Small workshops and assembly plants need help with light, repetitive handling: loading machine tools, moving parts between trays and fitting small assemblies. They buy a six-axis industrial arm from a dealer, bolt it to a steel table beside the machine and run it from a separate cabinet. The dealer's fitter must be able to service it on site with ordinary hand tools and stocked spares.

The arm works two shifts a day in dust, oil mist and occasional splashes. It must not drop its load when power fails, and must know its position when power returns. Cables for the joints stay inside. The user's gripper needs air and signals close to the wrist.

It is a middle-priced product, and 400 are built a year. The maker has general machining, sheet-metal, painting, assembly and test departments, and regular suppliers of castings, forgings, mouldings, extrusions, rubber goods, heat treatment, electronics and drive components.

| Need | Target or limit |
|---|---|
| Payload, gripper included | 4 kg, centred up to 80 mm ahead of the tool face and 50 mm off its axis |
| Strength case | 120 N at the tool face (payload at 3 g) |
| Reach, first axis to wrist centre | 596 mm |
| Joint speed | at least 200°/s; tool rotation 400°/s |
| Base rotation | at least ±150° |
| Shoulder, from upright | at least 75° back, 115° forward |
| Wrist bend | at least ±100° |
| Repeatability | ±0.03 mm |
| Width across the arm | at most 210 mm |
| Mass | at most 26 kg |
| Motor supply | 220 V, 1,200 W in all |
| User services at the forearm | two air lines at 6 bar, ten signal cores |
| Protection | IP54 |
| Table | four M10 bolts on a 160 mm square |
| Tool | ISO 9409-1-31.5-4-M5 |
| Safety | ISO 10218-1 |

# The design

**1. What each joint must hold**

The reach is split into a 40 mm shoulder offset, a 275 mm upper arm and a forearm of √(280² + 25²) = 281 mm: 596 mm. The tool face lies 78 mm beyond the wrist centre. The worst hold is the arm stretched level, with the load 80 mm ahead of the tool face. At the shoulder the payload asks 39.2 N × 0.714 m = 28 N·m; the arm itself adds an estimated 35 N·m.

| Axis | Hold, N·m | Rated / peak, N·m | Motor and total ratio | Top speed |
|---|---|---|---|---|
| 1 | no gravity load | 62 / 137 | 400 W, 81 | 310°/s |
| 2 | 63 | 67 / 157 | 400 W, 100 | 240°/s |
| 3 | 27 | 33 / 74 | 200 W, 81 | 310°/s |
| 4 | 7 | 15 / 34 | 100 W, 73 | 250°/s |
| 5 | 6.9 | 7.8 / 23 | 50 W, 80 | 295°/s |
| 6 | 2.0 | 5.4 / 18 | 50 W, 50 | 500°/s |

Strain wave gears give ratios of 50 to 100 in one short stage with very little backlash, which the repeatability needs. Planetary gears would need two stages and more length across each joint. The shoulder takes a size 25 unit; the size 20 unit used at the elbow, rated 33 N·m, would fail there. The crossed roller bearing in each gear carries and locates the next link.

**2. Getting cables past the gears**

A one-sided arm would have fewer pieces, but its cables would have to pass through the shoulder gear, whose bore is filled by the 14 mm motor shaft. I therefore make turret, upper arm and forearm into forks. The gears of axes 2, 3 and 5 lie in the right cheeks and the harness in the left.

At axes 1 and 4 the harness passes through hollow gears, inside tubes of 24 and 16 mm bore that keep it off the fast inputs. Their motors sit off the axis and drive by belt. On axis 4 the belt also reduces 38:26, which raises the torque; 250°/s then needs 3,050 rpm.

The fork also widens the bearing base. Axis 1 at its 137 N·m peak loads the shoulder's two bearings, 103.5 mm apart, with at most 1.35 kN each. The left bearing floats on its journal, so it cannot fight the gear's bearing.

**3. Keeping the shoulder narrow**

Outside its gear, the 110 mm shoulder motor would reach 183 mm from the arm's middle, and the limit is 105 mm. I put it through the barrel of the upper arm, so that its rear end stops at 82 mm on the left. The left journal is hollow, with an 82 mm liner bore, so the harness passes between liner and motor.

**4. Moving motor weight back**

The elbow motor sits 124.5 mm down the upper arm and drives by belt. That leaves the elbow free for motor 4 and saves 1.15 kg × 9.81 × 0.1245 = 1.4 N·m at the shoulder. Motor 5 sits 114 mm behind the wrist, because 77 mm of motor in line with its gear would stick out of the forearm's side. Only motor 6 rides in the wrist, in line with its gear.

**5. Stopping an arm that overruns**

Every motor has a spring-applied brake. Two lithium cells keep the encoders' turn counts; each needs its own diode, so that one can be changed while the other holds. Cells, holders and diodes aren't in the model yet.

On axis 1 a turret lug meets one post on the base. Half the lug plus the post's radius is 15.5 mm at a radius of 103.5 mm, so the stop falls near ±171°, outside the ±170° range. At peak torque, on a lever of about 100 mm, the post takes 1,370 N, 25 mm above the base's top face: 127 MPa in its 14 mm spigot, against a yield of about 300 MPa for C45. A full-speed overrun is expected to bend it at 7 kN; it is then driven out and replaced. The cast socket must be worked out for that load, and the stop tested at full load and speed.

Keyed steel blocks stop axis 2, and jacketed pins stop axis 3, just past their working ranges; their overrun loads are still to be calculated.

**6. Structure and joints**

Base, turret, upper arm, elbow housing and forearm are A356 castings with walls of about 4.5 mm. Milling these hollow shapes from solid would waste most of the metal, and die-casting tools are hard to repay at 400 a year. Sand cores form the rooms; milling is kept mainly to seats, bores, holes and mating faces.

The small wrist and the forearm's removable left cheek are milled from 6061. That cheek must come off because wrist and gear together are 71 mm long and cannot enter a closed fork.

Gear screws work by friction. At axis 2 the weakest ring, twelve M4 at 3.5 N·m on a 77 mm circle, grips about 300 N·m at a friction of 0.15, against the 157 N·m peak. Axis 5 is tighter: eight M3 on a 22 mm circle need 1.74 kN of preload each for 23 N·m, so their class and torque must be fixed before release.

**7. Keeping mist out and grease in**

Fifteen closed-cell foam gaskets seal covers, lids and panels, squeezed by 30%. Lip seals, O-rings and flange sealant (not drawn) hold the gear grease. Cover screws sit in notches outside the sealed room.

**Making**

- Castings: sand cast, milled, powder coated.
- Top ring, shoulder and elbow supports, gear caps, adapter, nose ring, shafts, stop post and tool flange: turned, then drilled or milled where needed; bearing seats on the input shafts are ground.
- Wrist housing, left cheek of the forearm, stop blocks and utility plate: milled.
- Pulleys: turned 6061 with milled grooves.
- Seven covers: ABS, injection moulded. They are shells with bosses and screw notches, drawn in one direction.
- Motor plates, brackets, lids and panels: laser cut; only the bracket is bent.
- Cable liners: turned acetal.
- Gaskets and the rubber cable clamp: cut from sheet.
- Bought: motors, strain wave gears, belts, bearings, seals, connectors, fasteners and cable.

**Assembly and service**

1. Build gear 1, its motor and belt on the top ring; lower them into the base. Add seal, stop post and turret.
2. Thread the harness through axis 1, clamp it on both sides and close the turret's hatch.
3. Set the upper arm in the turret. Add gear 2 from the right, then motor 2 and the side support from the left, then the stop blocks.
4. Join forearm and elbow by gear 4; set them in the upper arm and add gear 3, its support and the stop pins.
5. Fit motors 3 and 4. Slotted motor plates tension the belts.
6. Build the wrist, slide it in from the left, close the forearm with its left cheek, and fit motor 5.
7. Thread and clamp the harness to the wrist, and connect the earth leads.
8. Fit utility plate, connector panel, bottom plate and covers. Test brakes and earthing, then calibrate.

**Check against the brief**

| Target | Verdict |
|---|---|
| 4 kg payload | Not shown, and to be tested: axis 2 holds 63 of 67 N·m, but 35 of that is estimated. Weigh the links; above 67, lighten them or fit a larger gear |
| 120 N at the tool face | Joint torques suffice: axis 2 needs 111 of 157 N·m; castings to be load tested |
| Reach | Met, 596 mm |
| Speed | To be tested; up to 4,200 rpm is asked of motors rated near 3,000, whose supplier must confirm the torque there |
| Base rotation | Met, ±170° |
| Shoulder | Met, 84° back and 130° forward |
| Wrist bend | Met, ±117° |
| Repeatability | To be tested |
| Width | Met, 190.4 mm over the accessory threads |
| Mass | Design figure 21 kg, sum by link an estimated 23.4 kg; both under 26 kg, to be weighed |
| Supply | Met, 220 V and 1,200 W |
| User services | Met, two 7 bar lines and twelve cores |
| IP54, two-shift duty | To be tested; gear and harness life need a sum from a duty cycle |
| Table and tool | Met |
| ISO 10218-1 | To be assessed with the cabinet |
| Power failure | Brakes and kept position to be tested |
| Joint cables inside | Met |
| Service on site | To be tried; cut motor shafts, gears 5 and 6 and two seals are specials that the dealer must stock |
| Middle price | Not costed |

Weak spots still open:

- The harness has an estimated 10 to 20 mm to spare with the shoulder fully back; if the first arm shows less, its bow must grow.
- It runs through belts 1 and 4, so it must be drawn back to change them; a fitter has to try this.
- Axes 4 and 5 have no hard stops; only the drives' limits protect the cables there. Add stops, or ask the buyer to agree to none; this is still to be decided.
- Heavy places in the castings may hide voids; the first ones should be X-rayed.

design.py (build123d, millimetres) builds the pieces and their assembly, and ends with product, the parts list, where each made piece names the folder of its shop programs. Part 1 of 4:

FILE: design.py
"""Six-axis industrial arm: 4 kg payload, 596 mm reach, six servo motors on strain wave gears."""

import math
from bisect import bisect
from collections import Counter, defaultdict
from dataclasses import dataclass
from functools import cache
from itertools import accumulate
from typing import NamedTuple

from build123d import *


# ---------------------------------------------------------------- axes
SHOULDER = (40, 325)  # axis 2: ahead of axis 1, above the floor
UPPER_ARM, ELBOW_RISE, FOREARM, FLANGE_FACE = 275, 25, 280, 78
LEAN = 20
SHOULDER_STOPS, ELBOW_STOPS = (-85, 132), (-189, 52)  # where the hard stops meet, just past the working ranges; from the upper arm upright and the forearm square to it
GEAR_SIDE, CABLE_SIDE = -1, 1  # gears and belts lie in the right cheeks, the harness in the left ones
SIDES = (GEAR_SIDE, CABLE_SIDE)

# ---------------------------------------------------------------- shop sizes
WALL, COVER_WALL = 4.5, 2.5
SPOT_FACE, INNER_STOCK = 10, 1.5  # of faces that are machined inside a casting
FOAM, GASKET, HATCH_FOAM, HATCH_GASKET = 1, 0.7, 2, 1.4  # closed-cell foam as cut and as squeezed; thicker on the hatch's cast face
STOCK, DRAFT, LEAD = 2, 1.2, 0.5  # machining stock, draft, lead-in chamfer
PLAY, LARGE_PLAY = 0.04, 0.08  # of a pilot under and over 85 mm
SUPPORT_PLAY, SUPPORT_FLOAT, SHAFT_FLOAT = 0.4, 1, 0.3  # a side support centres on its bearing, which floats on the journal; the end play of an input shaft
SHIM_5 = (6, 8, 0.2)  # bore, outside, thickness; picked on assembly to leave input shaft 5 an end play of 0.05 to 0.1
GRIP, SMALL_GRIP, SHAFT_GRIP = 0.02, 0.01, 0.008  # interference of a large and a small bearing in its housing (N7), and on a ground shaft (k5)
PITCH = {2.5: 0.45, 3: 0.5, 4: 0.7, 5: 0.8, 6: 1, 8: 1.25}
CLEARANCE = {2.5: 2.9, 3: 3.4, 4: 4.5, 5: 5.5, 8: 9, 10: 11}
CAP_HEAD = {2.5: 4.5, 3: 5.5, 4: 7, 5: 8.5, 8: 13}
SUNK_HEAD, DRILL_POINT, JIG_POINT = 2.24, 140, 118  # ISO 10642 head over thread; carbide drill on the mill, twist drill in a jig


# ---------------------------------------------------------------- bought units
class Gear(NamedTuple):
    """A strain wave unit. z = 0 is the outer ring's face; the inner ring (of a hat type, the circular spline) stands out towards -z."""
    d: float
    ring: float
    spline_d: float
    spline: float
    sleeve_d: float
    thread: float
    outer_circle: float
    outer_count: int
    inner_circle: float
    inner_count: int
    bore: float
    clock: float  # of the outer screws, so that they clear the covers' bosses
    shaft_d: float = 0  # hollow input shaft
    shaft: tuple = ()  # ends of that shaft, or of a long hub

    @property
    def mouth(self):
        return self.spline_d + 4

    @property
    def outer_spots(self):
        return circle_of(self.outer_circle, self.outer_count, self.clock)

    @property
    def inner_spots(self):
        return circle_of(self.inner_circle, self.inner_count, 180 / self.inner_count * (self.thread == 3))


class Motor(NamedTuple):
    """A servo motor with brake and encoder. z = 0 is the flange's face; the shaft points to +z."""
    frame: float
    length: float
    corner_d: float
    body_d: float
    flange: float
    pilot_d: float
    circle: float
    thread: float
    shaft_d: float
    shaft: float
    brake: float
    encoder: float
    socket: float  # of the two plugs, from the rear end

    @property
    def spots(self):
        return circle_of(self.circle, 4, 45)


MOUTH_DEPTH, MOTOR_PILOT, SHAFT_SHOULDER = 2, 2.5, 5.5
GEAR_1 = Gear(110, 22, 86, 19, 62, 4, 102, 12, 77, 16, 29, 11, 38, (-18.5, 36.5))
GEAR_2 = Gear(110, 16, 86, 21, 62, 4, 102, 12, 77, 16, 14, 17, 0, (-23.5, -4))
GEAR_3 = Gear(90, 16, 70, 17.5, 50, 3, 84, 12, 62, 16, 14, 11)
GEAR_4 = Gear(80, 22, 60, 15.5, 42, 3, 74, 12, 54, 16, 19, 11, 25, (-36, 20.5))
CUP, CUP_LENGTH, CUP_BOSS, CUP_CAM = 43, 12.5, 27, 5  # the short cup set of size 17, in gears 5 and 6: a size 14 of this length is too weak
GEAR_5 = Gear(70, 12, 50, 5.5, CUP, 3, 64, 8, 22, 8, 8, 0)
GEAR_5_HUB = (30, -0.8, 3.2)  # of its dished wave generator: diameter, from, to
GEAR_1_HUB, GEAR_1_PULLEY_CIRCLE = (70, 9), 34
MOTOR_400 = Motor(60, 110, 78, 66, 7, 50, 70, 4, 14, 25, 26, 22, 11)
MOTOR_200 = MOTOR_400._replace(length=95)
MOTOR_100 = Motor(40, 95, 53, 44, 5, 30, 46, 3, 8, 18, 18, 18, 26)
MOTOR_50 = MOTOR_100._replace(length=77)
KEY, KEY_PROUD, SHAFT_FLAT = 5, 2, 0.5  # DIN 6885 key 5 x 5 on 14 mm shafts, a flat on 8 mm shafts
BEARINGS = {"6818": (90, 115, 13), "6814": (70, 90, 10), "6810": (50, 65, 7), "6002": (15, 32, 9), "6900": (10, 22, 6), "688": (8, 16, 5), "MR106": (6, 10, 3)}
SEAL_SECTION, SEAL_WIDTH, SEAL_4, ORING_CORD = 4, 5, (85, 7), 1.5
SEAL_SUNK, SEAL_SHOULDER = 0.5, 2  # a pressed seal lies this far under its face, on a shoulder this high
SEAL_1, INPUT_SEALS, END_COVER = (174, 168, 6), {3: (22, 4), 5: (14, 3)}, (24, 4)  # outside, bore, width; outside, width
SEAL_GRIP, LIP_GRIP = 0.2, 0.6  # of a lip seal in its bore and on its shaft

# ---------------------------------------------------------------- belt stages (3GT)
BELT_PITCH, PITCH_LINE, BELT_BACK, GROOVE_D, GROOVE_DEPTH = 3, 0.38, 1.2, 2, 1.15
BELTS = {1: (48, 48, 246, 9), 3: (32, 32, 345, 9), 4: (38, 26, 168, 6), 5: (24, 24, 300, 6)}  # teeth at gear and motor, length, width
CENTRES = {1: 51, 3: 124.5, 4: 35.5, 5: 114}
PULLEY_FLANGE, PULLEY_RIM, PULLEY_SPARE, TENSION_TRAVEL = 1, 1.5, 0.6, 3
PAST_MOTOR = 0.6  # so far the pulleys of gears 3 and 5 stand past the end of the motor's shaft

# ---------------------------------------------------------------- base
FOOT, FOOT_CORNER, FOOT_TOP, FOOT_RELIEF, FOOT_PAD, BOLT_SQUARE, BOLT_SEAT = 184, 11, 19, 2.5, 50, 160, 17.5
FOOT_DOWELS = [(85, -66), (-85, 66)]
DRUM_R, DRUM_TOP, DRUM_FILLET = (90, 87.5), 152, 2
BOX_BACK, BOX_HALF, BOX_TOP, BOX_BEVEL = -146, 58, 150, (11, 19)
BASE_MOUTH_D, BASE_FLANGE, RING_CIRCLE, BASE_HOLE_D = 154, 8, 164, 160
BOTTOM_D, BOTTOM_SEAT, BOTTOM_CIRCLE, PLATE = 180, 4.7, 169, 2
BOTTOM_SCREWS = 8
PANEL_SPOTS = [(y, z) for y in (-51, 51) for z in (27, 77, 127)]
RING_R, RING_TOP, RING_DECK, RING_UNDER, RING_RIM = 90, 172, 160, 147, 4
GEAR_1_SEAT, MOTOR_1_FACE = 156, 116.5
MOTOR_1_POSTS = [(x, s * y) for x, y in ((-24, 57), (-48, 45)) for s in (-1, 1)]
STOP_POST, POST_SPIGOT, POST_JACKET, POST_BOSS = (-103.5, 17, 181), (14, 24), (13, 12), 28  # x, diameter, top; diameter, length; bore, length
POST_RIB = (10, 2)  # under the rear box's roof, from the post's boss to both walls: thickness, fillet
SPACERS = {1: (4, 7, 30, 8), 4: (3, 5.5, 20, 6)}  # hexagon standoffs under the motor plates: thread, across flats, length, stud
MAIN_PLUG, PLUG_CUTOUT, PLUG_HOLES, PLUG_Z = (93, 43, 23), (65, 35), (83, 32), 52  # size 10B bulkhead housing
PANEL_SOCKET, PANEL_AIR, PANEL_EARTH = (32, 83), [(12, 83), (0, 83)], (-24, 83)
EARTH_WASHER, EARTH_LUG = (4.3, 8, 0.5), (0.8, 9, 4, 6)  # the lug's thickness and reach, its barrel's diameter and length
BASE_EARTH, TURRET_EARTH = (-114, -42, 52), (0, -29)  # a boss in the rear box, and a thread in the deck
ARM_EARTH, ELBOW_EARTH, FORE_EARTH, EARTH_BOSS = (9, 216), (67.5, 24, 58), (166, -21, 29), 9  # on the left cheek, the front wall and the upper pad of motor 5
BOARD, BOARD_HOLES, BOARD_Z, BOARD_STANDOFF, BOARD_THICK, BOARD_PLUG = (80, 42), (72, 34), 115, 8, 1.6, (35, 0, 7)
CELL_PLUS, CELL_Y = 23, 9

# ---------------------------------------------------------------- turret
SKIRT_R, TURRET_BOTTOM, LEDGE, SLOT_FLOOR, SLOT_HALF, SHOULDER_RIM = 93, 173, 197, 251, 49, 74
# y, radius about axis 2, front at two heights, back at two heights, share of the wall that lies across the outline
TURRET_ROWS = [(0, 64.5, 86, 68, -58, -82, 1), (20, 64, 84, 67.5, -57.5, -80.5, 1), (38, 63.7, 79, 67, -56, -76, 1), (55, 63.4, 71, 66, -53, -69, 1),
               (69, 63, 61, 64.5, -49, -60, 1), (80, 61, 50, 59, -42, -48, 0.9), (88, 52.5, 36, 47, -29, -32, 0.6), (92.5, 40, 19, 31, -11, -12, 0.3)]
TURRET_FRONT_Z, TURRET_BACK_Z = (228, 255), (290, 250)
SCOOP = [(112, 191), (84, 192.5), (70, 195), (65, 203), (68, 217), (78, 230), (98, 240)]
LUG = (107, 7, 187)  # tip, half width, top
DECK, DECK_D, CHEEK_SEAT, CHEEK_SLAB = 8, 100, 57, 57.5
DECK_FACE = (85, 20)  # the deck is faced through the hatch with a ring of spot faces: across all, and across one
SKIRT_FOOT = (164, 4)  # bore and height of the flange that the seal of axis 1 runs on
STOP_LEDGE = (75, 28, 58)  # on the cheeks, for the stop blocks: reach from axis 2, length, half width
LEDGE_PLAY, STOP_RELIEF = 0.2, (1.5, 20, 17)  # of a ledge's face at its stop; the relief before each rear ledge: gap under the block, length, width
HATCH_D, HATCH_LID, HATCH_SPOTS = 86, (108, 92), [(x, y) for x in (-44, 44) for y in (-22, 22)]
SHOULDER_SCREWS = [(73, 373.5), (94.5, 304), (58, 255), (46, 205), (-46, 205), (-42.5, 285), (-11.5, 352.5)]
SHOULDER_FITTINGS = [(12, 288), (36, 288)]
LID_ENDS, LID_CENTRE, LID_SCREW_R, LID_THICK, LID_HOLE_D = [((38, 322), 35), ((13, 262), 17)], (31, 305), 23, 1.5, 34  # service lid in the left cover
TUBE_1 = (27, 24, 124, 46, 3, 37)  # outside, bore, lower end, flange, its thickness, its screw circle

# ---------------------------------------------------------------- upper arm: z along it from axis 2, x forward
BARREL_R, BARREL_HALF, FORK_HALF, ARM_RIM = 61, 47.5, 49.5, 75
# z, back, front, half width, fullness
NECK_ROWS = [(8, -53, 53, 45, 6), (25, -53, 53, 45.5, 6), (42, -52, 45, 46, 6), (60, -52, 35, 46, 5.5), (80, -53, 28, 47, 5), (100, -55, 24, 53, 5),
             (120, -58, 24, 62.5, 5), (145, -60, 26, 69, 5), (170, -58, 26, 69, 5), (200, -55, 26, 68, 5)]
CHEEK_R, CHEEK_LENGTH, CHEEK_TILT = (51.5, 45.5), 134, 7  # radii at the elbow and at the lower end
CHEEK_HOLLOW = (-42, 70)  # the front edge leaves the elbow's circle at this angle, on this radius
FORK_FLOOR = [(60, 120), (29, 155), (9, 188), (-8, 188), (-30, 191), (-36, 190.5), (-60, 185), (-90, 185)]  # it rises behind, where motor 3 slides under it
ELBOW_LEDGE, ELBOW_LEDGE_END = [(49.5, 62.5, 84), (57.5, 62, 82), (72, 50.5, 60)], -77  # the step in a cheek's front edge: y, its reach from axis 3 at its face and at its end; the angle of that end
ARM_COVER_ROWS = [(0, 0), (4.5, 1), (9.5, 4.5), (14, 10), (17, 17)]  # height, inset
ARM_SCREWS = [(1, 323.3), (47.5, 266), (22, 148), (-15, 101.5), (-55, 143), (-48.3, 273)]
ARM_FITTINGS = [(6, 219), (-18, 219)]
ARM_STOP, STOP_BLOCK, STOP_PITCH, STOP_WELL = (11, 70.5), (16, 9, 11), 7, 3
STOP_KEY = 3  # so much of a stop block sits in a pocket
ADAPTER_2, ADAPTER_2_CIRCLE, BARREL_FLANGE = (106, 8), 98, 8
MOTOR_3_FACE, MOTOR_3_SPOTS = 63.5, [(s * u, v) for s in (-1, 1) for u, v in ((16, -37), (9, 37))]  # the upper two lie between the belt's strands
SUPPORT_FLANGE, CAP_FLANGE, HUB_WALL = 3, {2: 1.5, 3: 2}, 6

# ---------------------------------------------------------------- elbow housing: from axis 3, x along the forearm
ELBOW_HALF, ELBOW_FRONT, ELBOW_TOP, ELBOW_BOTTOM, ELBOW_BACK, BACK_TILT = 48, 81.5, 75, -51, -38, 10
ELBOW_CHIN = [(76, -25), (64, -31.5), (52, -43), (30, ELBOW_BOTTOM)]
CHIN_HOLE = (68, 35, -30)
ELBOW_WALL, GEAR_4_SEAT, ELBOW_HOLE_D, MOTOR_4_FACE = 71, 78, 42, 48
MOTOR_4_POSTS = [(y, v) for y in (-24.5, 24.5) for v in (-6, 6)]
BACK_COVER, BACK_COVER_ROWS, BACK_OPENING = (92, 124), [(0, 0), (3, 0.8), (6, 3.2), (8, 8)], (72, 108)
BACK_SCREWS = [(u, v) for u in (-41, 41) for v in (-52, 52)]
ELBOW_BUMPER = (53, 23, 9, 8)  # x, z, diameter, height
ELBOW_PADS, ELBOW_PLUGS = [(x, y) for x in (-8, 32) for y in (-30, 30)], [(62, -12), (62, 12)]

# ---------------------------------------------------------------- forearm: x along axis 4 from axis 3
FORE_BACK, FORE_HALF, FORE_HIGH, FORE_MID, NOSE_R, NOSE_SLOPE = 82.5, 48, 49.5, (190, 45.3), 38, 6
GAP_HALF, GAP_BOTTOM, NOSE_BOSS = 36, 204, 30
FORE_COVER_BACK, FORE_COVER_ROWS, FORE_COVER_WALL = 106, [(0, 0), (2, 0.4), (3.5, 1.4), (4.3, 3.2)], 2
FORE_SCREWS = [(x, s * z) for x, z in ((115, 44), (213, 39.5), (294.5, 31.3)) for s in (1, -1)]
FORE_FITTINGS = [(205, 22), (229, 22)]
BULKHEAD, FORE_WINDOW, CHEEK_FLOOR = 8.5, (126, 196, 35), 41
SUPPORT_SEAM, SUPPORT_LAP, SUPPORT_WAY, SUPPORT_WELL = 235, 208, (11, 43.5), 3.5
SUPPORT_SPOTS, SUPPORT_PINS = [(214, z) for z in (-29, -17, 17, 29)], [(224, z) for z in (-29, 29)]
MOTOR_5_FACE, MOTOR_5_SPOTS = 31.5, [(u, v) for u in (-26, 26) for v in (-9, 9)]
UTILITY, UTILITY_X, UTILITY_SEAT, UTILITY_HOLES, UTILITY_WINDOW = (50, 40, 4), 143, 53, (42, 32), (34, 24)
UTILITY_SOCKET, UTILITY_AIR = (6, 0), [(-10, -6), (-10, 6)]
MOTOR_PLATES = {1: 4, 3: 4, 4: 3, 5: 3}  # thickness
TUBE_4 = (18.2, 16, 52, 50, 3)  # outside, bore, rear end, flange and its thickness
CABLE_CLAMP = (38.6, 13, 4, 38)  # outside, bore, thickness, the bore that squeezes it
BARB, SLEEVE_FLANGE, SLEEVE_WALL = 0.4, (6, 1), {2: 1.5, 3: 2, 5: 1.5}  # of the cable liners; the flange's extra diameter and thickness
SLEEVE_GUARD, WRIST_WAY = (2.4, 1.2), 45  # the shoulder's liner reaches over the support's screws: height under it, thickness; bore of the wrist's journal

# ---------------------------------------------------------------- wrist: from the wrist centre, x along axis 6
WRIST_HALF, WRIST_NECK, WRIST_FRONT, WRIST_BACK, WRIST_TAIL, MOTOR_6_PLAY = 29, 30, 39, -41, 26, 0.5
NECK_ROUND, NECK_FLUTE = (66, 8), 5  # the neck is round behind the nose ring: diameter, length; and has four flutes
NOSE_D, ADAPTER_6, GEAR_6_CASE, GEAR_6_OUT, GEAR_6_PILOT = 68, 6, 18, (54, 3), (52, 2)
NOSE_CIRCLE, NOSE_ANGLES = 60, [a + b for a in (45, 135, 225, 315) for b in (-15, 15)]
NOSE_PINS, TAIL_SPOTS = [(0, -25.5), (0, 25.5)], [(y, z) for y in (-24.5, 24.5) for z in (-21, 21)]
TOOL_DISC, TOOL_SCREW_CIRCLE, TOOL_WELL, TOOL_CLOCK = (54, 5), 47, 2.6, 45
TOOL_PILOT, TOOL_RECESS, TOOL_CIRCLE = 40, (20, 6), 31.5  # ISO 9409-1-31.5-4-M5

# ---------------------------------------------------------------- covers and marks
NOTCH_D, FITTING_D, FITTING_PROUD, INSERT, LID_INSERT = 6.6, 10, 2, (5, 4), (4, 4)
COVER_SEATS = {"shoulder": 4, "arm": 5, "back": 3, "forearm": 2}
MARK, DOT = (6, 2, 1), (2.5, 0.8)  # zero marks: a groove's length, width and depth; a drilled dot's diameter and depth
BRACKET, BRACKET_SHEET, BRACKET_SEAT, BRACKET_PITCH, BRACKET_WAY = (32, 14, 25), 1.5, 57, 20, (22, 16)  # width, foot, height; way: diameter, height
BASE_BRACKET, TURRET_BRACKET, ARM_BRACKET = (0, 46), (-24, 263), (-14, 216)
GROMMET_BORE, GUIDE_BORE = 18.4, 21  # of the grommets that grip the harness, and of the one that it twists in

# ---------------------------------------------------------------- what follows from these
GEAR_1_FACE = GEAR_1_SEAT + GEAR_1.ring
DECK_UNDER = GEAR_1_FACE + GEAR_1.spline
HUB_2, HUB_3 = CHEEK_SEAT - GEAR_2.spline, CHEEK_SEAT - GEAR_3.spline
MOTOR_2_FACE = HUB_2 - ADAPTER_2[1]
GEAR_4_FACE = GEAR_4_SEAT + GEAR_4.spline
GEAR_4_END = GEAR_4_FACE + GEAR_4.ring
HUB_5, GEAR_5_END = NOSE_BOSS - GEAR_5.spline, NOSE_BOSS + GEAR_5.ring
MOTOR_5_X = FOREARM - CENTRES[5]
GEAR_6_FACE = WRIST_FRONT + ADAPTER_6
TOOL_BACK = GEAR_6_FACE + GEAR_6_CASE + GEAR_6_OUT[1]
ARM_AT = Pos(SHOULDER[0], 0, SHOULDER[1]) * Rot(0, -LEAN, 0)
ELBOW_AT = Pos((ARM_AT * Pos(0, 0, UPPER_ARM)).position)
FORE_AT = ELBOW_AT * Pos(0, 0, ELBOW_RISE)
WRIST_AT = FORE_AT * Pos(FOREARM, 0, 0)


# ================================================================ planes, outlines and features
def polar(r, angle, centre=(0, 0)):
    return centre[0] + r * math.cos(math.radians(angle)), centre[1] + r * math.sin(math.radians(angle))


def circle_of(d, count, first=0):
    return [polar(d / 2, first + k * 360 / count) for k in range(count)]


def corners(width, height):
    return [(u * width / 2, v * height / 2) for u in (-1, 1) for v in (-1, 1)]


def top(z, x=0, y=0):
    return Plane((x, y, z), (1, 0, 0), (0, 0, 1))


def under(z, x=0, y=0):
    return Plane((x, y, z), (1, 0, 0), (0, 0, -1))


def front(x, z=0):
    return Plane((x, 0, z), (0, 1, 0), (1, 0, 0))


def back(x, z=0):
    return Plane((x, 0, z), (0, -1, 0), (-1, 0, 0))


def flank(side, y, at=(0, 0)):
    """A face that looks to that side, y out from the middle, about the point (x, z)."""
    return Plane((at[0], side * y, at[1]), (-side, 0, 0), (0, side, 0))


def seen(side, spots):
    """Points (x, z) as they lie on a flank."""
    return [(-side * x, z) for x, z in spots]


def turn(plane, angle):
    return Plane(plane.location * Rot(0, 0, angle))


def flipped(plane):
    return Plane(plane.origin, plane.x_dir, -plane.z_dir)


def polygon(points, radius=0):
    with BuildSketch() as sketch:
        add(Face(Wire.make_polygon([(*p, 0) for p in points])))
        if radius:
            fillet(sketch.vertices(), radius)
    return sketch.face()


def oblong(u0, u1, v0, v1, radius=0):
    return polygon([(u0, v0), (u1, v0), (u1, v1), (u0, v1)], radius)


def plate(width, height, radius=0):
    return oblong(-width / 2, width / 2, -height / 2, height / 2, radius)


def disc(d, at=(0, 0)):
    return Face(Wire.make_circle(d / 2, top(0, *at)))


def oval(a, ra, b, rb):
    """Two circles and the tangents between them."""
    along = math.degrees(math.atan2(b[1] - a[1], b[0] - a[0]))
    spread = math.degrees(math.acos((ra - rb) / math.dist(a, b)))
    p, q, r, s = polar(ra, along + spread, a), polar(ra, along - spread, a), polar(rb, along - spread, b), polar(rb, along + spread, b)
    return Face(Wire([Edge.make_three_point_arc(p, polar(ra, along + 180, a), q), Edge.make_line(q, r), Edge.make_three_point_arc(r, polar(rb, along, b), s), Edge.make_line(s, p)]))


def prism(plane, outline, start, end):
    return Solid.extrude(plane.offset(start) * outline, plane.z_dir * (end - start))


def rod(plane, d, start, end, at=(0, 0)):
    return Solid.make_cylinder(d / 2, abs(end - start), Plane(plane.location * Pos(*at, min(start, end))))


def cone(plane, d, start, end, at=(0, 0), draft=1.5):
    """A boss or pin, d across at its start, that narrows towards its end."""
    base = Plane(plane.location * Pos(*at, start))
    return Solid.make_cone(d / 2, d / 2 - abs(end - start) * math.tan(math.radians(draft)), abs(end - start), base if end > start else flipped(base))


def block(x0, x1, y0, y1, z0, z1):
    return Solid.make_box(abs(x1 - x0), abs(y1 - y0), abs(z1 - z0), top(min(z0, z1), min(x0, x1), min(y0, y1)))


def across(outline, y0, y1):
    """A side outline (x, z), drawn from y0 to y1."""
    return prism(Plane.XZ, outline, -y1, -y0)


def drafted(outline_at, half, draft=DRAFT):
    """A side outline that has its size at +-half and grows by the draft towards the parting; outline_at takes an inset."""
    grow = half * math.tan(math.radians(draft))
    return Solid.make_loft([(Plane.XZ.offset(y) * outline_at(inset)).outer_wire() for y, inset in ((-half, 0), (0, -grow), (half, 0))], ruled=True)


def inset(points, by):
    """A polygon that runs counter-clockwise, with every side moved in."""
    out = []
    for a, b, c in zip([points[-1], *points], points, [*points[1:], points[0]]):
        m, n = (Vector(p[1] - q[1], q[0] - p[0]).normalized() for p, q in ((a, b), (b, c)))
        out.append(tuple(Vector(b) + (m + n) * (by / (1 + m.dot(n))))[:2])
    return out


def chamfered(profile):
    """A turned profile of (diameter, z) or (diameter, z, chamfer) as points (r, z)."""
    points, out = [Vector(p[0] / 2, p[1]) for p in profile], []
    for k, p in enumerate(profile):
        here = points[k]
        out += [here + (points[(k + way) % len(points)] - here).normalized() * p[2] for way in (-1, 1)] if len(p) > 2 else [here]
    return [(p.X, p.Y) for p in out]


def half_section(profile):
    return Plane.XZ * polygon(chamfered(profile))


def turned(profile, plane=Plane.XY):
    return plane * Solid.revolve(half_section(profile), 360, Axis.Z)


def band(plane, inside, outside, start, end):
    return turned([(inside, start), (outside, start), (outside, end), (inside, end)], plane)


@dataclass
class Pocket:
    """Milled down to the floor inside the outline, from this height above it."""
    floor: Plane
    outline: Face
    height: float = 2 * STOCK
    cutter: float = 20

    def solids(self):
        return [prism(self.floor, self.outline, 0, self.height)]


@dataclass
class Bore:
    """A round seat with a lead-in at its mouth; H7 if it fits."""
    mouth: Plane
    d: float
    depth: float
    fit: bool = False
    lead: float = LEAD

    def solids(self):
        lip = [(self.d, -self.lead), (self.d + 2 * self.lead, 0)] if self.lead else [(self.d, 0)]
        return [turned([(0, -self.depth), (self.d, -self.depth), *lip, (0, 0)], self.mouth)]


@dataclass
class Holes:
    """A pattern of drilled, tapped or reamed holes, with a countersink or a counterbore (diameter, depth)."""
    mouth: Plane
    spots: list
    d: float
    depth: float
    kind: str = "drilled"
    through: bool = True
    sink: float = 0
    well: tuple = ()
    point: float = DRILL_POINT
    spare: int = 3  # pitches that the drill goes past a blind thread

    @property
    def drill(self):
        return self.d - {"drilled": 0, "reamed": 0.2, "tapped": PITCH.get(self.d, 0)}[self.kind]

    @property
    def drill_depth(self):
        return self.depth + (0 if self.through or self.kind == "drilled" else self.spare * PITCH[self.d] if self.kind == "tapped" else 1)

    def solids(self):
        point = self.drill / 2 / math.tan(math.radians(self.point / 2))
        end = [(0, -self.depth)] if self.through else [(0, -self.drill_depth - point)] + [(self.drill, -self.drill_depth), (self.drill, -self.depth)] * (self.kind != "drilled")
        lip = [(self.d, (self.d - self.sink) / 2), (self.sink, 0)] if self.sink else [(self.d, -self.well[1]), (self.well[0], -self.well[1]), (self.well[0], 0)] if self.well else [(self.d, 0)]
        hole = turned([*end, (self.d, -self.depth), *lip, (0, 0)])
        return [place * hole for place in self.places()]

    def places(self, height=0):
        return [self.mouth.location * Pos(u, v, height) for u, v in self.spots]


class SpotFaces(Holes):
    """Shallow round seats on a cast face, plunged with a flat drill."""


def tapped(mouth, spots, thread, depth, through=False):
    return Holes(mouth, spots, thread, depth, "tapped", through)


def clearing(mouth, spots, thread, depth, sunk=False, well=()):
    return Holes(mouth, spots, CLEARANCE[thread], depth, sink=round(SUNK_HEAD * thread + 0.08, 1) * sunk, well=well)


def mark(face, a, b):
    """A zero mark: a short groove."""
    return Pocket(face.offset(-MARK[2]), oval(a, MARK[1] / 2, b, MARK[1] / 2), 2 * MARK[2], MARK[1])


def dots(face, spots=((0, 0),)):
    """Zero marks on a round face."""
    return Holes(face, spots, *DOT, through=False, point=JIG_POINT)


def spot_faces(seat, spots=((0, 0),), d=SPOT_FACE):
    return SpotFaces(seat.offset(INNER_STOCK), spots, d, INNER_STOCK)


def machine(cuts):
    """Takes the machined features out of the piece that is being built, a few at a time."""
    holes = [s for cut in cuts.values() if type(cut) is Holes for s in cut.solids()]
    for cut in cuts.values():
        if type(cut) is not Holes:
            add(cut.solids(), mode=Mode.SUBTRACT)
    if holes:
        add(holes, mode=Mode.SUBTRACT)


def neck_section(z, x0, x1, half, power):
    """A rounded section of the upper arm, with draft from the parting at y = 0."""
    middle, reach, edges = (x0 + x1) / 2, (x1 - x0) / 2, []
    lean = half * math.tan(math.radians(1.5))
    turns = [k * math.pi / 400 for k in range(401)]
    rise = [abs(math.sin(t)) ** (2 / power) if 0 < k < 400 else 0 for k, t in enumerate(turns)]
    for side in SIDES:
        fine = [Vector(middle + (reach - lean * r) * math.copysign(abs(math.cos(t)) ** (2 / power), math.cos(t)), side * half * r, z) for t, r in zip(turns, rise)]
        run = [0, *accumulate((b - a).length for a, b in zip(fine, fine[1:]))]
        spots = [(bisect(run, s := run[-1] * k / 12) - 1, s) for k in range(1, 12)]
        points = [fine[0], *(fine[i] + (fine[i + 1] - fine[i]) * ((s - run[i]) / (run[i + 1] - run[i])) for i, s in spots), fine[-1]]
        ways = [Vector(-lean, way * side * half, 0).normalized() * (run[-1] / 12) for way in (1, -1)]
        edges.append(Edge.make_spline(points, ways, parameters=list(range(13)), scale=False))
    return Wire(edges)


def dome(plane, outline_at, rows, wall=0):
    """A cover's outer body through rows of (height, inset), or with a wall the room inside it."""
    if wall:
        slopes = [math.atan2(b[1] - a[1], b[0] - a[0]) for a, b in zip([rows[0], *rows], [*rows[1:], rows[-1]])]
        inner = [(h - wall * math.sin(s), i + wall * math.cos(s)) for (h, i), s in zip(rows[1:-1], slopes[1:-1])]
        rows = [(-1, wall - 0.1), *inner, (rows[-1][0] - wall, rows[-1][1] + wall / 3)]
    return Solid.make_loft([(plane.offset(h) * outline_at(i)).outer_wire() for h, i in rows])


# ================================================================ base
def box_outline(by=0):
    """The rear box, seen from behind."""
    half = BOX_HALF - (BOX_TOP - FOOT_TOP) * math.tan(math.radians(DRAFT)) / 2
    foot = 2 * BOX_HALF - half
    right = [(foot, FOOT_TOP), (half, BOX_TOP - BOX_BEVEL[1]), (half - BOX_BEVEL[0], BOX_TOP)]
    return inset([*right, *[(-y, z) for y, z in right[::-1]]], by)


@cache
def base_body():
    """The base as cast, solid; the mould parts at the top of the foot."""
    low, high = DRUM_R
    rear = BOX_BACK - STOCK
    with BuildPart() as body:
        extrude(top(FOOT_TOP) * plate(FOOT, FOOT, FOOT_CORNER), -(FOOT_TOP - FOOT_RELIEF), taper=DRAFT)
        pad = FOOT / 2 - (FOOT_TOP - FOOT_RELIEF) * math.tan(math.radians(DRAFT)) - 0.2
        for u, v in corners(pad + FOOT_PAD, pad + FOOT_PAD):
            extrude(top(FOOT_RELIEF, u, v) * plate(pad - FOOT_PAD, pad - FOOT_PAD, FOOT_CORNER), -FOOT_RELIEF - STOCK, taper=3)
        add(turned([(0, FOOT_TOP), (2 * low + 2 * DRUM_FILLET - 1, FOOT_TOP), (2 * low, FOOT_TOP + DRUM_FILLET), (2 * high, DRUM_TOP + STOCK), (0, DRUM_TOP + STOCK)]))
        box = prism(front(0), polygon(box_outline()), rear - 3, -BOX_HALF)
        add(box & across(polygon([(rear - 2.5, FOOT_TOP), (0, FOOT_TOP), (0, DRUM_TOP), (rear + 0.3, DRUM_TOP)]), -FOOT, FOOT))
        add(cone(top(BOX_TOP), POST_BOSS, 0, DRUM_TOP + STOCK - BOX_TOP, (STOP_POST[0], 0), 10))
    return body.part


def base_bracket():
    """The seat of the harness's bracket, under a lug on the drum's wall."""
    return Plane((*BASE_BRACKET, PLUG_Z + BRACKET_WAY[1]), (0, 1, 0), (0, 0, -1))


def bottom_spots():
    return circle_of(BOTTOM_CIRCLE, BOTTOM_SCREWS, 180 / BOTTOM_SCREWS)


@cache
def base_room():
    """The inside of drum and box, which one core forms."""
    low, high = (2 * (r - WALL) for r in DRUM_R)
    flange = DRUM_TOP - BASE_FLANGE - 2
    with BuildPart() as room:
        add(turned([(0, -8), (BASE_HOLE_D, -8), (BASE_HOLE_D, 11), (low, FOOT_TOP + 2), (high, flange - 8), (BASE_MOUTH_D - 2 * STOCK, flange + 2), (BASE_MOUTH_D - 2 * STOCK, DRUM_TOP + 8), (0, DRUM_TOP + 8)]))
        add(prism(front(0), polygon(box_outline(WALL), 4), BOX_BACK + 10, -BOX_HALF + 10) - block(-high / 2 - WALL, 0, -FOOT, FOOT, flange, DRUM_TOP))
        add(prism(front(0), polygon(box_outline(11), 3), BOX_BACK - 12, BOX_BACK + 11))
        extrude(under(BOX_TOP, STOP_POST[0]) * plate(POST_RIB[0], 2 * BOX_HALF), POST_SPIGOT[1] - 1, taper=DRAFT, mode=Mode.SUBTRACT)
        fillet(room.edges(Select.NEW).filter_by(lambda edge: edge.center().Z > BOX_TOP - POST_SPIGOT[1] + 1.5), POST_RIB[1])
        add(cone(under(BOX_TOP), POST_BOSS + 3, 0, POST_SPIGOT[1] - 1, (STOP_POST[0], 0), 4), mode=Mode.SUBTRACT)
        add(prism(base_bracket(), oblong(-BRACKET[0] / 2, DRUM_R[0] / 2, -BRACKET[1] - 2, 1, 3), -8, INNER_STOCK), mode=Mode.SUBTRACT)
        x, y, z = BASE_EARTH
        add(prism(front(0), oval((y, z), 6, (-BOX_HALF, z), 6), x, x + 14), mode=Mode.SUBTRACT)
    return room.part


@cache
def base_cuts():
    return {
        "foot pads": Pocket(under(0), plate(FOOT + 50, FOOT + 50)),
        "seat of the bottom plate": Bore(under(-1), BOTTOM_D + 2, BOTTOM_SEAT + 1, lead=0),
        "top face": Pocket(top(DRUM_TOP), plate(FOOT + 90, FOOT + 50)),
        "pilot of the top ring": Bore(top(DRUM_TOP), BASE_MOUTH_D, BASE_FLANGE + 4, lead=1),
        **{f"bolt seat {k + 1}": Pocket(top(BOLT_SEAT, u + du, v + dv), plate(40, 40, 10.2), 2)
           for k, ((u, v), (du, dv)) in enumerate(zip(corners(BOLT_SQUARE, BOLT_SQUARE), corners(20, 20)))},
        "panel face": Pocket(back(BOX_BACK, (BOX_TOP + FOOT_TOP) / 2), plate(2 * BOX_HALF + 50, BOX_TOP + 40), 6),
        "bolt holes": clearing(under(0), corners(BOLT_SQUARE, BOLT_SQUARE), 10, FOOT_TOP),
        "dowel holes": Holes(under(0), [(x, -y) for x, y in FOOT_DOWELS], 6, FOOT_TOP + 0.5, "reamed"),
        "bottom plate screws": tapped(under(BOTTOM_SEAT), bottom_spots(), 3, 7),
        "top ring screws": tapped(top(DRUM_TOP), circle_of(RING_CIRCLE, 12, 15), 4, 9.5),
        "socket of the stop post": Holes(top(DRUM_TOP), [(STOP_POST[0], 0)], POST_SPIGOT[0], POST_SPIGOT[1] + 1.5, "reamed", sink=POST_SPIGOT[0] + 1),
        "seat of the cable bracket": Pocket(base_bracket(), oblong(-BRACKET[0] / 2 - 6, BRACKET[0] / 2 + 6, -BRACKET[1] - 8, 7, 8.5), STOCK, 16),
        "cable bracket screws": tapped(base_bracket(), bracket_spots(), 3, 4.7),
        "panel screws": tapped(back(BOX_BACK), PANEL_SPOTS, 3, 7),
        "earth stud": tapped(back(BASE_EARTH[0], BASE_EARTH[2]), [(-BASE_EARTH[1], 0)], 4, 8),
    }


@cache
def make_base():
    with BuildPart() as base:
        add(base_body())
        add(base_room(), mode=Mode.SUBTRACT)
        machine(base_cuts())
    return base.part


# ================================================================ turret and shoulder covers
def turret_outline(row, wall=0):
    y, radius, front_low, front_high, back_high, back_low, share = row
    y, by = y * (1 - wall / TURRET_ROWS[-1][0]), wall * share
    chord = math.sqrt((SKIRT_R - wall) ** 2 - y ** 2)
    bottom = TURRET_BOTTOM - 2 * STOCK + y * math.tan(math.radians(DRAFT)) - wall
    points = [(chord, bottom), (chord, 183), (chord, LEDGE), (front_low - by, TURRET_FRONT_Z[0]), (front_high - by, TURRET_FRONT_Z[1]),
              *(polar(radius - by, a, SHOULDER) for a in (-38, -15, 10, 35, 60, 85, 110, 135, 158)),
              (back_high + by, TURRET_BACK_Z[0]), (back_low + by, TURRET_BACK_Z[1]), (-chord + 1, 212), (-chord, 190), (-chord, bottom)]
    run = (0, 13, 27, 59, 88, 124, 149, 176, 203, 230, 257, 284, 311, 336, 402, 446, 485, 507, 528)
    return y, Wire([Edge.make_spline(points, parameters=list(run)), Edge.make_line(points[-1], points[0])])


@cache
def turret_skin(wall=0):
    """Turret and shoulder covers as one body; with a wall, the room inside."""
    right = [turret_outline(row, wall) for row in TURRET_ROWS]
    return Solid.make_loft([Plane.XZ.offset(y) * wire for y, wire in [*((-y, w) for y, w in right[:0:-1]), *right]])


def scoop(by=0):
    def outline(extra):
        points = inset(SCOOP[::-1], -by + extra - 1)
        return Face(Wire([Edge.make_spline(points), Edge.make_line(points[-1], points[0])]))
    return drafted(outline, SKIRT_R + 2, -DRAFT)


def stop_ledge(lean, way):
    """The step that a stop block meets squarely when the upper arm leans so far."""
    (reach, length, half), start = STOP_LEDGE, STOP_BLOCK[0] / 2 + LEDGE_PLAY
    outline = lambda by: oblong(*sorted((way * (start + by), way * (start + length - by))), reach - 17 + by, reach - by, 1.5)
    return Pos(SHOULDER[0], 0, SHOULDER[1]) * Rot(0, lean + math.degrees(math.atan2(*ARM_STOP)), 0) * drafted(outline, half)


def stop_relief(side):
    """A cheek's back rises into the way of its stop block, so it is milled clear, together with the rear ledge's face."""
    (gap, length, width), face, floor = STOP_RELIEF, STOP_BLOCK[0] / 2 + LEDGE_PLAY, SLOT_HALF - 0.5
    low = math.hypot(*ARM_STOP) - STOP_BLOCK[1] / 2 - gap
    plane = turn(flank(side, floor, SHOULDER), side * (SHOULDER_STOPS[0] + math.degrees(math.atan2(*ARM_STOP))))
    return Pocket(plane, oblong(*sorted((side * face, side * (face - length))), low, low + width, 4.5), SHOULDER_RIM - floor, 8)


@cache
def turret_body():
    """The turret as cast, solid and without its slot; the mould parts at y = 0."""
    rim, ledge = SHOULDER_RIM + STOCK, LEDGE + STOCK - 0.4
    tip, half, high = LUG
    with BuildPart() as body:
        add(turret_skin())
        for side in SIDES:
            extrude(front(0) * polygon([(side * rim, ledge + 0.5), (side * 100, ledge), (side * 100, 400), (side * rim, 400)]), 130, both=True, mode=Mode.SUBTRACT)
        add(scoop(), mode=Mode.SUBTRACT)
        lug = prism(top(0), oval((SKIRT_R - 8, 0), half + 3, (tip - half, 0), half), 0, 400)
        add(lug & drafted(lambda by: oblong(0, tip + 5, TURRET_BOTTOM - 1.5 + by, high - by), half + 4, 4))
        add([stop_ledge(lean, way) for lean, way in zip(SHOULDER_STOPS, (-1, 1))])
    return body.part


def turret_slot():
    return prism(front(0), oblong(-SLOT_HALF, SLOT_HALF, SLOT_FLOOR, 420, 2.5), -110, 130)


@cache
def turret_rooms():
    """The chamber with the two cheek pockets, and the room for gear 1 under the deck."""
    with BuildPart() as upper:
        add(turret_skin(WALL) & block(-120, 130, -SHOULDER_RIM - 6, SHOULDER_RIM + 6, LEDGE + 1, 400))
        add(prism(front(0), oblong(-CHEEK_SLAB, CHEEK_SLAB, SLOT_FLOOR - WALL - 1, 420, 6), -110, 130), mode=Mode.SUBTRACT)
        add(scoop(WALL), mode=Mode.SUBTRACT)
        add(cone(top(LEDGE), DECK_D + 4, 0, DECK_UNDER + DECK + INNER_STOCK - LEDGE, draft=15), mode=Mode.SUBTRACT)
        for side in SIDES:
            add([rod(flank(side, 0), 10, SLOT_HALF + 2 if z > SLOT_FLOOR else SHOULDER_RIM - 12, SKIRT_R, spot) for spot in seen(side, SHOULDER_SCREWS) for z in spot[1:]], mode=Mode.SUBTRACT)
            add(rod(flank(side, 0, SHOULDER), GEAR_2.d + 10, SLOT_HALF + 2, CHEEK_SEAT + STOCK), mode=Mode.SUBTRACT)
            add(rod(flank(side, 0, SHOULDER), cheek_core(GEAR_2), SLOT_HALF - 3, SHOULDER_RIM))
        add(rod(top(SLOT_FLOOR), HATCH_D, -WALL - 4, 3))
    with BuildPart() as lower:
        inner, ceiling = 2 * (SKIRT_R - WALL - 1), LEDGE - WALL + 0.5
        foot, high = SKIRT_FOOT[0], TURRET_BOTTOM + SKIRT_FOOT[1]
        add(turned([(0, 160), (foot, 160), (foot, high), (inner, high + 3), (inner, ceiling - 3), (inner - 6, ceiling), (GEAR_1.spline_d - 2 * STOCK, ceiling), (GEAR_1.spline_d - 2 * STOCK, DECK_UNDER - STOCK), (0, DECK_UNDER - STOCK)]))
        add(scoop(WALL), mode=Mode.SUBTRACT)
    return upper.part, lower.part


def seal_seat(gear):
    return gear.spline_d + 2 * SEAL_SECTION


def cheek_core(gear):
    return seal_seat(gear) - 2 * (SEAL_SHOULDER + INNER_STOCK)


def cheek_cuts(gear, at, rim, inner):
    """Both cheeks of a fork take the same seat: the gear and its seal on one side, the side support on the other."""
    cuts, through, sealed = {}, CHEEK_SEAT - inner + 0.5, SEAL_WIDTH + SEAL_SUNK
    for side, name in zip(SIDES, ("gear", "side support")):
        cuts[f"room for the {name}"] = Bore(flank(side, rim, at), gear.d + 0.6, rim - CHEEK_SEAT - STOCK, lead=0)
        cuts[f"seat of the {name}"] = Bore(flank(side, CHEEK_SEAT + STOCK, at), gear.d, STOCK, True, 0.3)
        cuts[f"bore behind the {name}"] = Bore(flank(side, CHEEK_SEAT, at), seal_seat(gear), sealed if side == GEAR_SIDE else through, True, 0.3)
        cuts[f"{name} screws"] = tapped(flank(side, CHEEK_SEAT, at), gear.outer_spots, gear.thread, CHEEK_SEAT - inner + 0.2, True)
    return cuts | {"bore behind the seal": Bore(flank(GEAR_SIDE, CHEEK_SEAT - sealed, at), seal_seat(gear) - 2 * SEAL_SHOULDER, through - sealed, lead=0)}


def bracket_plane(at):
    """The seat of a cable bracket on a left cheek: the bracket stands at v = 0, its foot lies towards -v."""
    return flank(CABLE_SIDE, BRACKET_SEAT, at)


def bracket_spots():
    return [(s * BRACKET_PITCH / 2, 4.5 - BRACKET[1]) for s in (-1, 1)]


def bracket_cuts(at):
    return {"seat of the cable bracket": Pocket(bracket_plane(at), oblong(-BRACKET[0] / 2 - 2, BRACKET[0] / 2 + 2, -BRACKET[1] - 2, 2, 5.5), 1, 10),
            "cable bracket screws": tapped(bracket_plane(at), bracket_spots(), 3, 4.7)}


@cache
def turret_cuts():
    raw = DECK + INNER_STOCK + 0.2
    cuts = {
        "bottom face": Pocket(under(TURRET_BOTTOM), plate(270, 240), 6),
        "seat on gear 1": Bore(under(LEDGE - WALL + 0.5), GEAR_1.spline_d, DECK_UNDER - LEDGE + WALL - 0.5, True),
        "seat of the hollow shaft": spot_faces(top(DECK_UNDER + DECK), d=TUBE_1[3] + 4),
        "seats of the screws of gear 1": spot_faces(top(DECK_UNDER + DECK), circle_of(DECK_FACE[0] - DECK_FACE[1], GEAR_1.inner_count), DECK_FACE[1]),
        "bore of the hollow shaft": Bore(under(DECK_UNDER), TUBE_1[0], raw, True),
        "gear 1 screws": clearing(under(DECK_UNDER), GEAR_1.inner_spots, GEAR_1.thread, raw),
        "hollow shaft screws": tapped(under(DECK_UNDER), circle_of(TUBE_1[5], 4, 45), 3, raw, True),
        "earth stud": tapped(under(DECK_UNDER, *TURRET_EARTH), [(0, 0)], 4, raw, True),
        "hatch screws": tapped(top(SLOT_FLOOR), HATCH_SPOTS, 3, WALL + 1.2, True),
        "zero marks of axis 2": Holes(front(SHOULDER[0] + TURRET_ROWS[0][1], SHOULDER[1]), [(side * (SLOT_HALF + 2.5), 0) for side in SIDES], 3, 2, through=False),
        **bracket_cuts(TURRET_BRACKET),
    }
    for side, name in zip(SIDES, ("right", "left")):
        cuts[f"{name} cover face"] = Pocket(flank(side, SHOULDER_RIM), oblong(-135, 135, LEDGE, 420), SKIRT_R - SHOULDER_RIM + 1)
        cuts[f"{name} zero mark"] = mark(flank(side, TURRET_ROWS[-1][0]), (0, TURRET_BOTTOM - 2), (0, TURRET_BOTTOM + MARK[0]))
        cuts[f"{name} cover screws"] = tapped(flank(side, SHOULDER_RIM), seen(side, SHOULDER_SCREWS), 3, 7)
        cuts[f"{name} stop relief"] = stop_relief(side)
    return cuts | cheek_cuts(GEAR_2, SHOULDER, SHOULDER_RIM, SLOT_HALF)


@cache
def make_turret():
    with BuildPart() as turret:
        add(turret_body())
        add(turret_slot(), mode=Mode.SUBTRACT)
        for room in turret_rooms():
            add(room, mode=Mode.SUBTRACT)
        machine(turret_cuts())
    return turret.part


def cover_bodies(rim, skin, room, screws, outwards, seat, fittings=(), height=0, wall=COVER_WALL):
    """A moulded cover as its outer body and the room inside: screws in notches that open to the rim, and bosses with inserts for a dress pack."""
    def notch(spot, angle, d, start, end):
        slim = d / 2 + (end - start) * math.tan(math.radians(2))
        return Solid.make_loft([(rim.offset(h) * oval(spot, r, polar(12, angle, spot), r)).outer_wire() for h, r in ((start, d / 2), (end, slim))], ruled=True)

    with BuildPart() as outer:
        add(skin)
        add([notch(spot, angle, NOTCH_D, seat, 25) for spot, angle in zip(screws, outwards)], mode=Mode.SUBTRACT)
        add([cone(rim, CLEARANCE[3] + 0.15, seat + 1, -1, spot, 0.7) for spot in screws], mode=Mode.SUBTRACT)
        for spot in fittings:
            add(cone(rim, FITTING_D + 0.4, height - 1.5, height + FITTING_PROUD, spot, 5))
            add(rod(rim, INSERT[0], height + FITTING_PROUD - INSERT[1], height + FITTING_PROUD, spot), mode=Mode.SUBTRACT)
    with BuildPart() as inner:
        add(room)
        add([notch(spot, angle, NOTCH_D + 1.5 * wall, -2, 25) for spot, angle in zip(screws, outwards)], mode=Mode.SUBTRACT)
        if fittings:
            add([cone(rim, FITTING_D - 1, height, height + FITTING_PROUD - INSERT[1] - 1.4, spot, 3) for spot in fittings], mode=Mode.SUBTRACT)
    return outer.part, inner.part


def cover(outer, inner):
    with BuildPart() as shell:
        add(outer)
        add(inner, mode=Mode.SUBTRACT)
    return shell.part


def facing(side, angles):
    return [a if side == GEAR_SIDE else 180 - a for a in angles]


def service_lid_outline(by=0):
    (head, big), (tail, small) = LID_ENDS
    head, tail = seen(CABLE_SIDE, [(x - LID_CENTRE[0], z - LID_CENTRE[1]) for x, z in (head, tail)])
    return oval(head, big - by, tail, small - by)

def lid_seat():
    return flank(CABLE_SIDE, TURRET_ROWS[-1][0] - LID_THICK - GASKET, LID_CENTRE)


def lid_spots():
    return circle_of(2 * LID_SCREW_R, 4)


def lid_fittings():
    return circle_of(SHOULDER_FITTINGS[1][0] - SHOULDER_FITTINGS[0][0], 2)


@cache
def shoulder_cover_bodies(side):
    rim, height = flank(side, SHOULDER_RIM), TURRET_ROWS[-1][0] - SHOULDER_RIM
    skin = turret_skin() & block(-120, 130, side * SHOULDER_RIM, side * 100, LEDGE + GASKET, 400)
    room = turret_skin(COVER_WALL) & block(-120, 130, side * (SHOULDER_RIM - 1), side * 100, LEDGE - 15, 400)
    notches = seen(side, SHOULDER_SCREWS), facing(side, (56, -21, -15, 0, 180, 165, 152)), COVER_SEATS["shoulder"]
    if side == GEAR_SIDE:
        return cover_bodies(rim, skin, room, *notches, SHOULDER_FITTINGS, height)
    skin, room = cover_bodies(rim, skin, room, *notches)
    seat = lid_seat()
    with BuildPart() as outer:
        add(skin)
        extrude(seat * service_lid_outline(-0.3), 4, dir=seat.z_dir, mode=Mode.SUBTRACT)
        add([rod(seat, LID_INSERT[0], 1, -LID_INSERT[1] - 1, spot) for spot in lid_spots()], mode=Mode.SUBTRACT)
        add(cone(seat, LID_HOLE_D, 1, -COVER_WALL + 0.2), mode=Mode.SUBTRACT)
    with BuildPart() as inner:
        add(room)
        add(prism(seat, service_lid_outline(-2), -COVER_WALL + 0.2, 4), mode=Mode.SUBTRACT)
        add([cone(seat, 8.5, 0, -LID_INSERT[1] - 2.3, spot, 3) for spot in lid_spots()], mode=Mode.SUBTRACT)
    return outer.part, inner.part


@cache
def make_right_shoulder_cover():
    return cover(*shoulder_cover_bodies(GEAR_SIDE))


@cache
def make_left_shoulder_cover():
    return cover(*shoulder_cover_bodies(CABLE_SIDE))


# ================================================================ upper arm and its covers
def down_the_cheek(distance):
    return polar(distance, 270 - CHEEK_TILT, (0, UPPER_ARM))


def cheek_outline(by=0, side=GEAR_SIDE):
    """Round at the elbow and at its lower end, straight behind, hollow in front."""
    upper, lower, (big, small), (leave, radius) = down_the_cheek(0), down_the_cheek(CHEEK_LENGTH), CHEEK_R, CHEEK_HOLLOW
    hollow = polar(big + radius, leave, upper)
    rear = 270 - CHEEK_TILT - math.degrees(math.acos((big - small) / CHEEK_LENGTH))
    ahead = math.degrees(math.atan2(hollow[1] - lower[1], hollow[0] - lower[0]) - math.acos((small + radius) / math.dist(hollow, lower)))
    arcs = [seen(side, [polar(r, a, centre) for a in (start, (start + end) / 2, end)])
            for centre, r, start, end in ((hollow, radius + by, 180 + ahead, 180 + leave), (upper, big - by, leave, rear), (lower, small - by, rear, 360 + ahead))]
    curves = [Edge.make_three_point_arc(*arc) for arc in arcs]
    return Face(Wire([curves[0], curves[1], Edge.make_line(arcs[1][2], arcs[2][0]), curves[2], Edge.make_line(arcs[2][2], arcs[0][0])]))


def cheek(side, by, start, end, lean):
    """The oval of a cheek from start to end; it has its size at the rim."""
    slope = lean * math.tan(math.radians(DRAFT))
    return Solid.make_loft([(flank(side, y) * cheek_outline(by + (y - ARM_RIM) * slope, side)).outer_wire() for y in (start, end)], ruled=True)


@cache
def neck(wall=0):
    return Solid.make_loft([neck_section(z, x0 + wall * 1.05, x1 - wall * 1.05, half - wall * 1.1, power) for z, x0, x1, half, power in NECK_ROWS])


def motor_3_plane(y):
    return turn(flank(GEAR_SIDE, y, down_the_cheek(CENTRES[3])), -CHEEK_TILT)


def arm_stop_plane(side, y):
    return turn(flank(side, y, ARM_STOP), side * math.degrees(math.atan2(*ARM_STOP)))


def buffer_face(fold, way):
    """The direction from axis 3 of the face that the elbow's buffer meets squarely when the forearm folds so far."""
    x, z, d, _ = ELBOW_BUMPER
    return math.degrees(math.atan2(z, x) + way * math.asin(d / 2 / math.hypot(x, z))) - fold


def elbow_ledge(side):
    """The step in a cheek's front edge, which stops the forearm as it folds down."""
    face, axis, root = buffer_face(ELBOW_STOPS[1], -1), (0, UPPER_ARM), CHEEK_R[0] - 3.5

    def outline(y, reach, foot):
        lean = face - (y - FORK_HALF) * 0.03
        return polygon(seen(side, [polar(r, angle, axis) for r, angle in ((root, lean), (reach, lean), (reach, lean - 5), (foot, ELBOW_LEDGE_END), (root, ELBOW_LEDGE_END))]))
    return Solid.make_loft([(flank(side, row[0]) * outline(*row)).outer_wire() for row in ELBOW_LEDGE], ruled=True)


def buffer_way(side, wall=0):
    """A recess in a cheek's rear edge, whose end stops the forearm as it folds back; with a wall, the metal behind it."""
    end, axis = buffer_face(ELBOW_STOPS[0], 1) + wall, (0, UPPER_ARM)
    inner, outer, start = CHEEK_R[0] + 1 - wall, 1.5 * CHEEK_R[0], 175
    arc = seen(side, [polar(inner, angle, axis) for angle in (start, (start + end) / 2, end)])
    rim = [arc[2], *seen(side, [polar(outer, angle, axis) for angle in (end, start)]), arc[0]]
    outline = Face(Wire([Edge.make_three_point_arc(*arc), *(Edge.make_line(a, b) for a, b in zip(rim, rim[1:]))]))
    return prism(flank(side, 0), outline, FORK_HALF - 1, ELBOW_HALF + ELBOW_BUMPER[3] + 1 + wall)


@cache
def upper_arm_body():
    """The upper arm as cast, solid and without its slot; the mould parts at y = 0."""
    half, grow = BARREL_HALF + STOCK, BARREL_HALF * math.tan(math.radians(DRAFT))
    with BuildPart() as body:
        add(turned([(0, -half), (2 * BARREL_R - grow, -half), (2 * BARREL_R + grow, 0), (2 * BARREL_R - grow, half), (0, half)], turn(flank(GEAR_SIDE, 0), 90)))
        add(neck())
        for side in SIDES:
            add(cheek(side, 0, FORK_HALF, ARM_RIM + STOCK, 1))
            add(elbow_ledge(side))
            seat = arm_stop_plane(side, 0)
            add(Solid.make_loft([(seat.offset(y) * oval((-STOP_PITCH / 2, 0), r, (STOP_PITCH / 2, 0), r)).outer_wire() for y, r in ((28, 9.5), (half - 0.5, 8))], ruled=True))
    return body.part


def fork_gap(by=0):
    outline = polygon(inset([*FORK_FLOOR[::-1], (60, 345), (-90, 345)], -by))
    with BuildSketch() as gap:
        add(outline)
        fillet(gap.vertices().filter_by(lambda v: 170 < v.Y < 200 and v.X > 0), 22 - by)
    return across(gap.face(), -FORK_HALF - by * 1.7, FORK_HALF + by * 1.7)


@cache
def upper_arm_room():
    """Barrel, neck and the two cheek pockets."""
    inner, bore = 2 * (BARREL_R - WALL), BEARINGS["6818"][1] - 2 * STOCK - 6
    flange = MOTOR_2_FACE - BARREL_FLANGE
    middle = flank(GEAR_SIDE, 0)
    with BuildPart() as room:
        add(neck(WALL) & block(-100, 100, -90, 90, 20, 200))
        add(fork_gap(WALL), mode=Mode.SUBTRACT)
        add([rod(middle, 2 * BARREL_R + 2, flange, 60), rod(middle, 2 * BARREL_R + 2, -30, -60)], mode=Mode.SUBTRACT)
        add(turned([(0, -60), (bore, -60), (bore, -30), (inner, -25), (inner, flange - 4), (inner - 8, flange), (GEAR_2.spline_d, flange), (GEAR_2.spline_d, MOTOR_2_FACE + STOCK),
                    (ADAPTER_2[0] - 2 * STOCK, MOTOR_2_FACE + STOCK), (ADAPTER_2[0] - 2 * STOCK, 60), (0, 60)], turn(middle, 270)))
        for side in SIDES:
            add(cheek(side, WALL, CHEEK_SLAB, ARM_RIM + 6, 0))
            add((cheek(side, WALL + 1, FORK_HALF + 1, ARM_RIM, 0) & across(oblong(-52, 18, 107, 200, 8), -90, 90)) - fork_gap(WALL))
            add(rod(flank(side, 0, (0, UPPER_ARM)), GEAR_3.d + 10, FORK_HALF + 2, CHEEK_SEAT + STOCK), mode=Mode.SUBTRACT)
            add(buffer_way(side, WALL), mode=Mode.SUBTRACT)
            add(rod(flank(side, 0, (0, UPPER_ARM)), cheek_core(GEAR_3), FORK_HALF - 3, ARM_RIM))
            add([rod(flank(side, 0), 9, FORK_HALF + 2 if spot[1] > 200 else CHEEK_SLAB - 4, 90, spot) for spot in seen(side, ARM_SCREWS)], mode=Mode.SUBTRACT)
            add(prism(arm_stop_plane(side, 0), oval((-STOP_PITCH / 2, 0), 8, (STOP_PITCH / 2, 0), 8), BARREL_HALF - STOP_KEY - 11, 60), mode=Mode.SUBTRACT)
        pad, half = motor_3_plane(0), MOTOR_200.frame / 2 + TENSION_TRAVEL / 2
        add([prism(pad, oblong(-23, 23, *sorted((s * half, s * (half + length))), 3), FORK_HALF + 1, MOTOR_3_FACE + STOCK) for s, length in ((1, 12), (-1, 23))], mode=Mode.SUBTRACT)
        way = plate(MOTOR_200.frame + 3, 2 * half - 0.4, 8)
        add([prism(pad, way, FORK_HALF + 2.5, ARM_RIM), prism(pad, way, 30, FORK_HALF + 3) & rod(pad, MOTOR_200.body_d + 3, 30, ARM_RIM)])
    return room.part


@cache
def upper_arm_cuts():
    bore, outside, width = BEARINGS["6818"]
    cuts = {}
    for side, name in zip(SIDES, ("right", "left")):
        cuts[f"{name} cover face"] = Pocket(flank(side, ARM_RIM), cheek_outline(-25, side))
        cuts[f"{name} barrel face"] = Pocket(flank(side, BARREL_HALF), oblong(-90, 90, -90, 80), 3)
        cuts[f"{name} cover screws"] = tapped(flank(side, ARM_RIM), seen(side, ARM_SCREWS), 3, 7)
        cuts[f"{name} stop pocket"] = Pocket(arm_stop_plane(side, BARREL_HALF - STOP_KEY), stop_block_outline(0.03), STOP_KEY + 0.5, 6)
        cuts[f"{name} stop screws"] = tapped(arm_stop_plane(side, BARREL_HALF - STOP_KEY), stop_spots(), 3, 7)
    return cuts | cheek_cuts(GEAR_3, (0, UPPER_ARM), ARM_RIM, FORK_HALF) | {
        "seat of the motor adapter": Bore(flank(GEAR_SIDE, BARREL_HALF), ADAPTER_2[0], BARREL_HALF - MOTOR_2_FACE, True, 1),
        "bearing seat": Bore(flank(CABLE_SIDE, BARREL_HALF), outside - GRIP, width, True),
        "seat of the motor plate": Pocket(motor_3_plane(MOTOR_3_FACE), plate(50, 90, 8.5), STOCK + 0.5, 16),
        "motor adapter screws": tapped(flank(GEAR_SIDE, MOTOR_2_FACE), circle_of(ADAPTER_2_CIRCLE, 12, 15), 4, BARREL_FLANGE + 0.2, True),
        "motor plate screws": tapped(motor_3_plane(MOTOR_3_FACE), MOTOR_3_SPOTS, 4, 8.5),
        "stub of the runner": Pocket(flank(CABLE_SIDE, -9), oblong(-14, 14, -BARREL_R - 20, -BARREL_R), 36),  # a small flat under the barrel
        "zero marks of axis 2": Holes(front(BARREL_R + 0.5), [(side * (BARREL_HALF - 2.5), 0) for side in SIDES], 3, 2, through=False),
        "zero marks of axis 3": dots(top(UPPER_ARM + CHEEK_R[0] + 0.5), [(0, side * (FORK_HALF + 3)) for side in SIDES]),
        "seat of the earth lug": Pocket(bracket_plane(ARM_EARTH), oval((0, 0), 5.5, (0, -EARTH_LUG[1]), 5.5), 1, 10),
        "earth stud": tapped(bracket_plane(ARM_EARTH), [(0, 0)], 4, BRACKET_SEAT - FORK_HALF + 0.2, True),
        **bracket_cuts(ARM_BRACKET),
    }


@cache
def make_upper_arm():
    with BuildPart() as arm:
        add(upper_arm_body())
        add([fork_gap(), *map(buffer_way, SIDES)], mode=Mode.SUBTRACT)
        add(upper_arm_room(), mode=Mode.SUBTRACT)
        machine(upper_arm_cuts())
    return arm.part
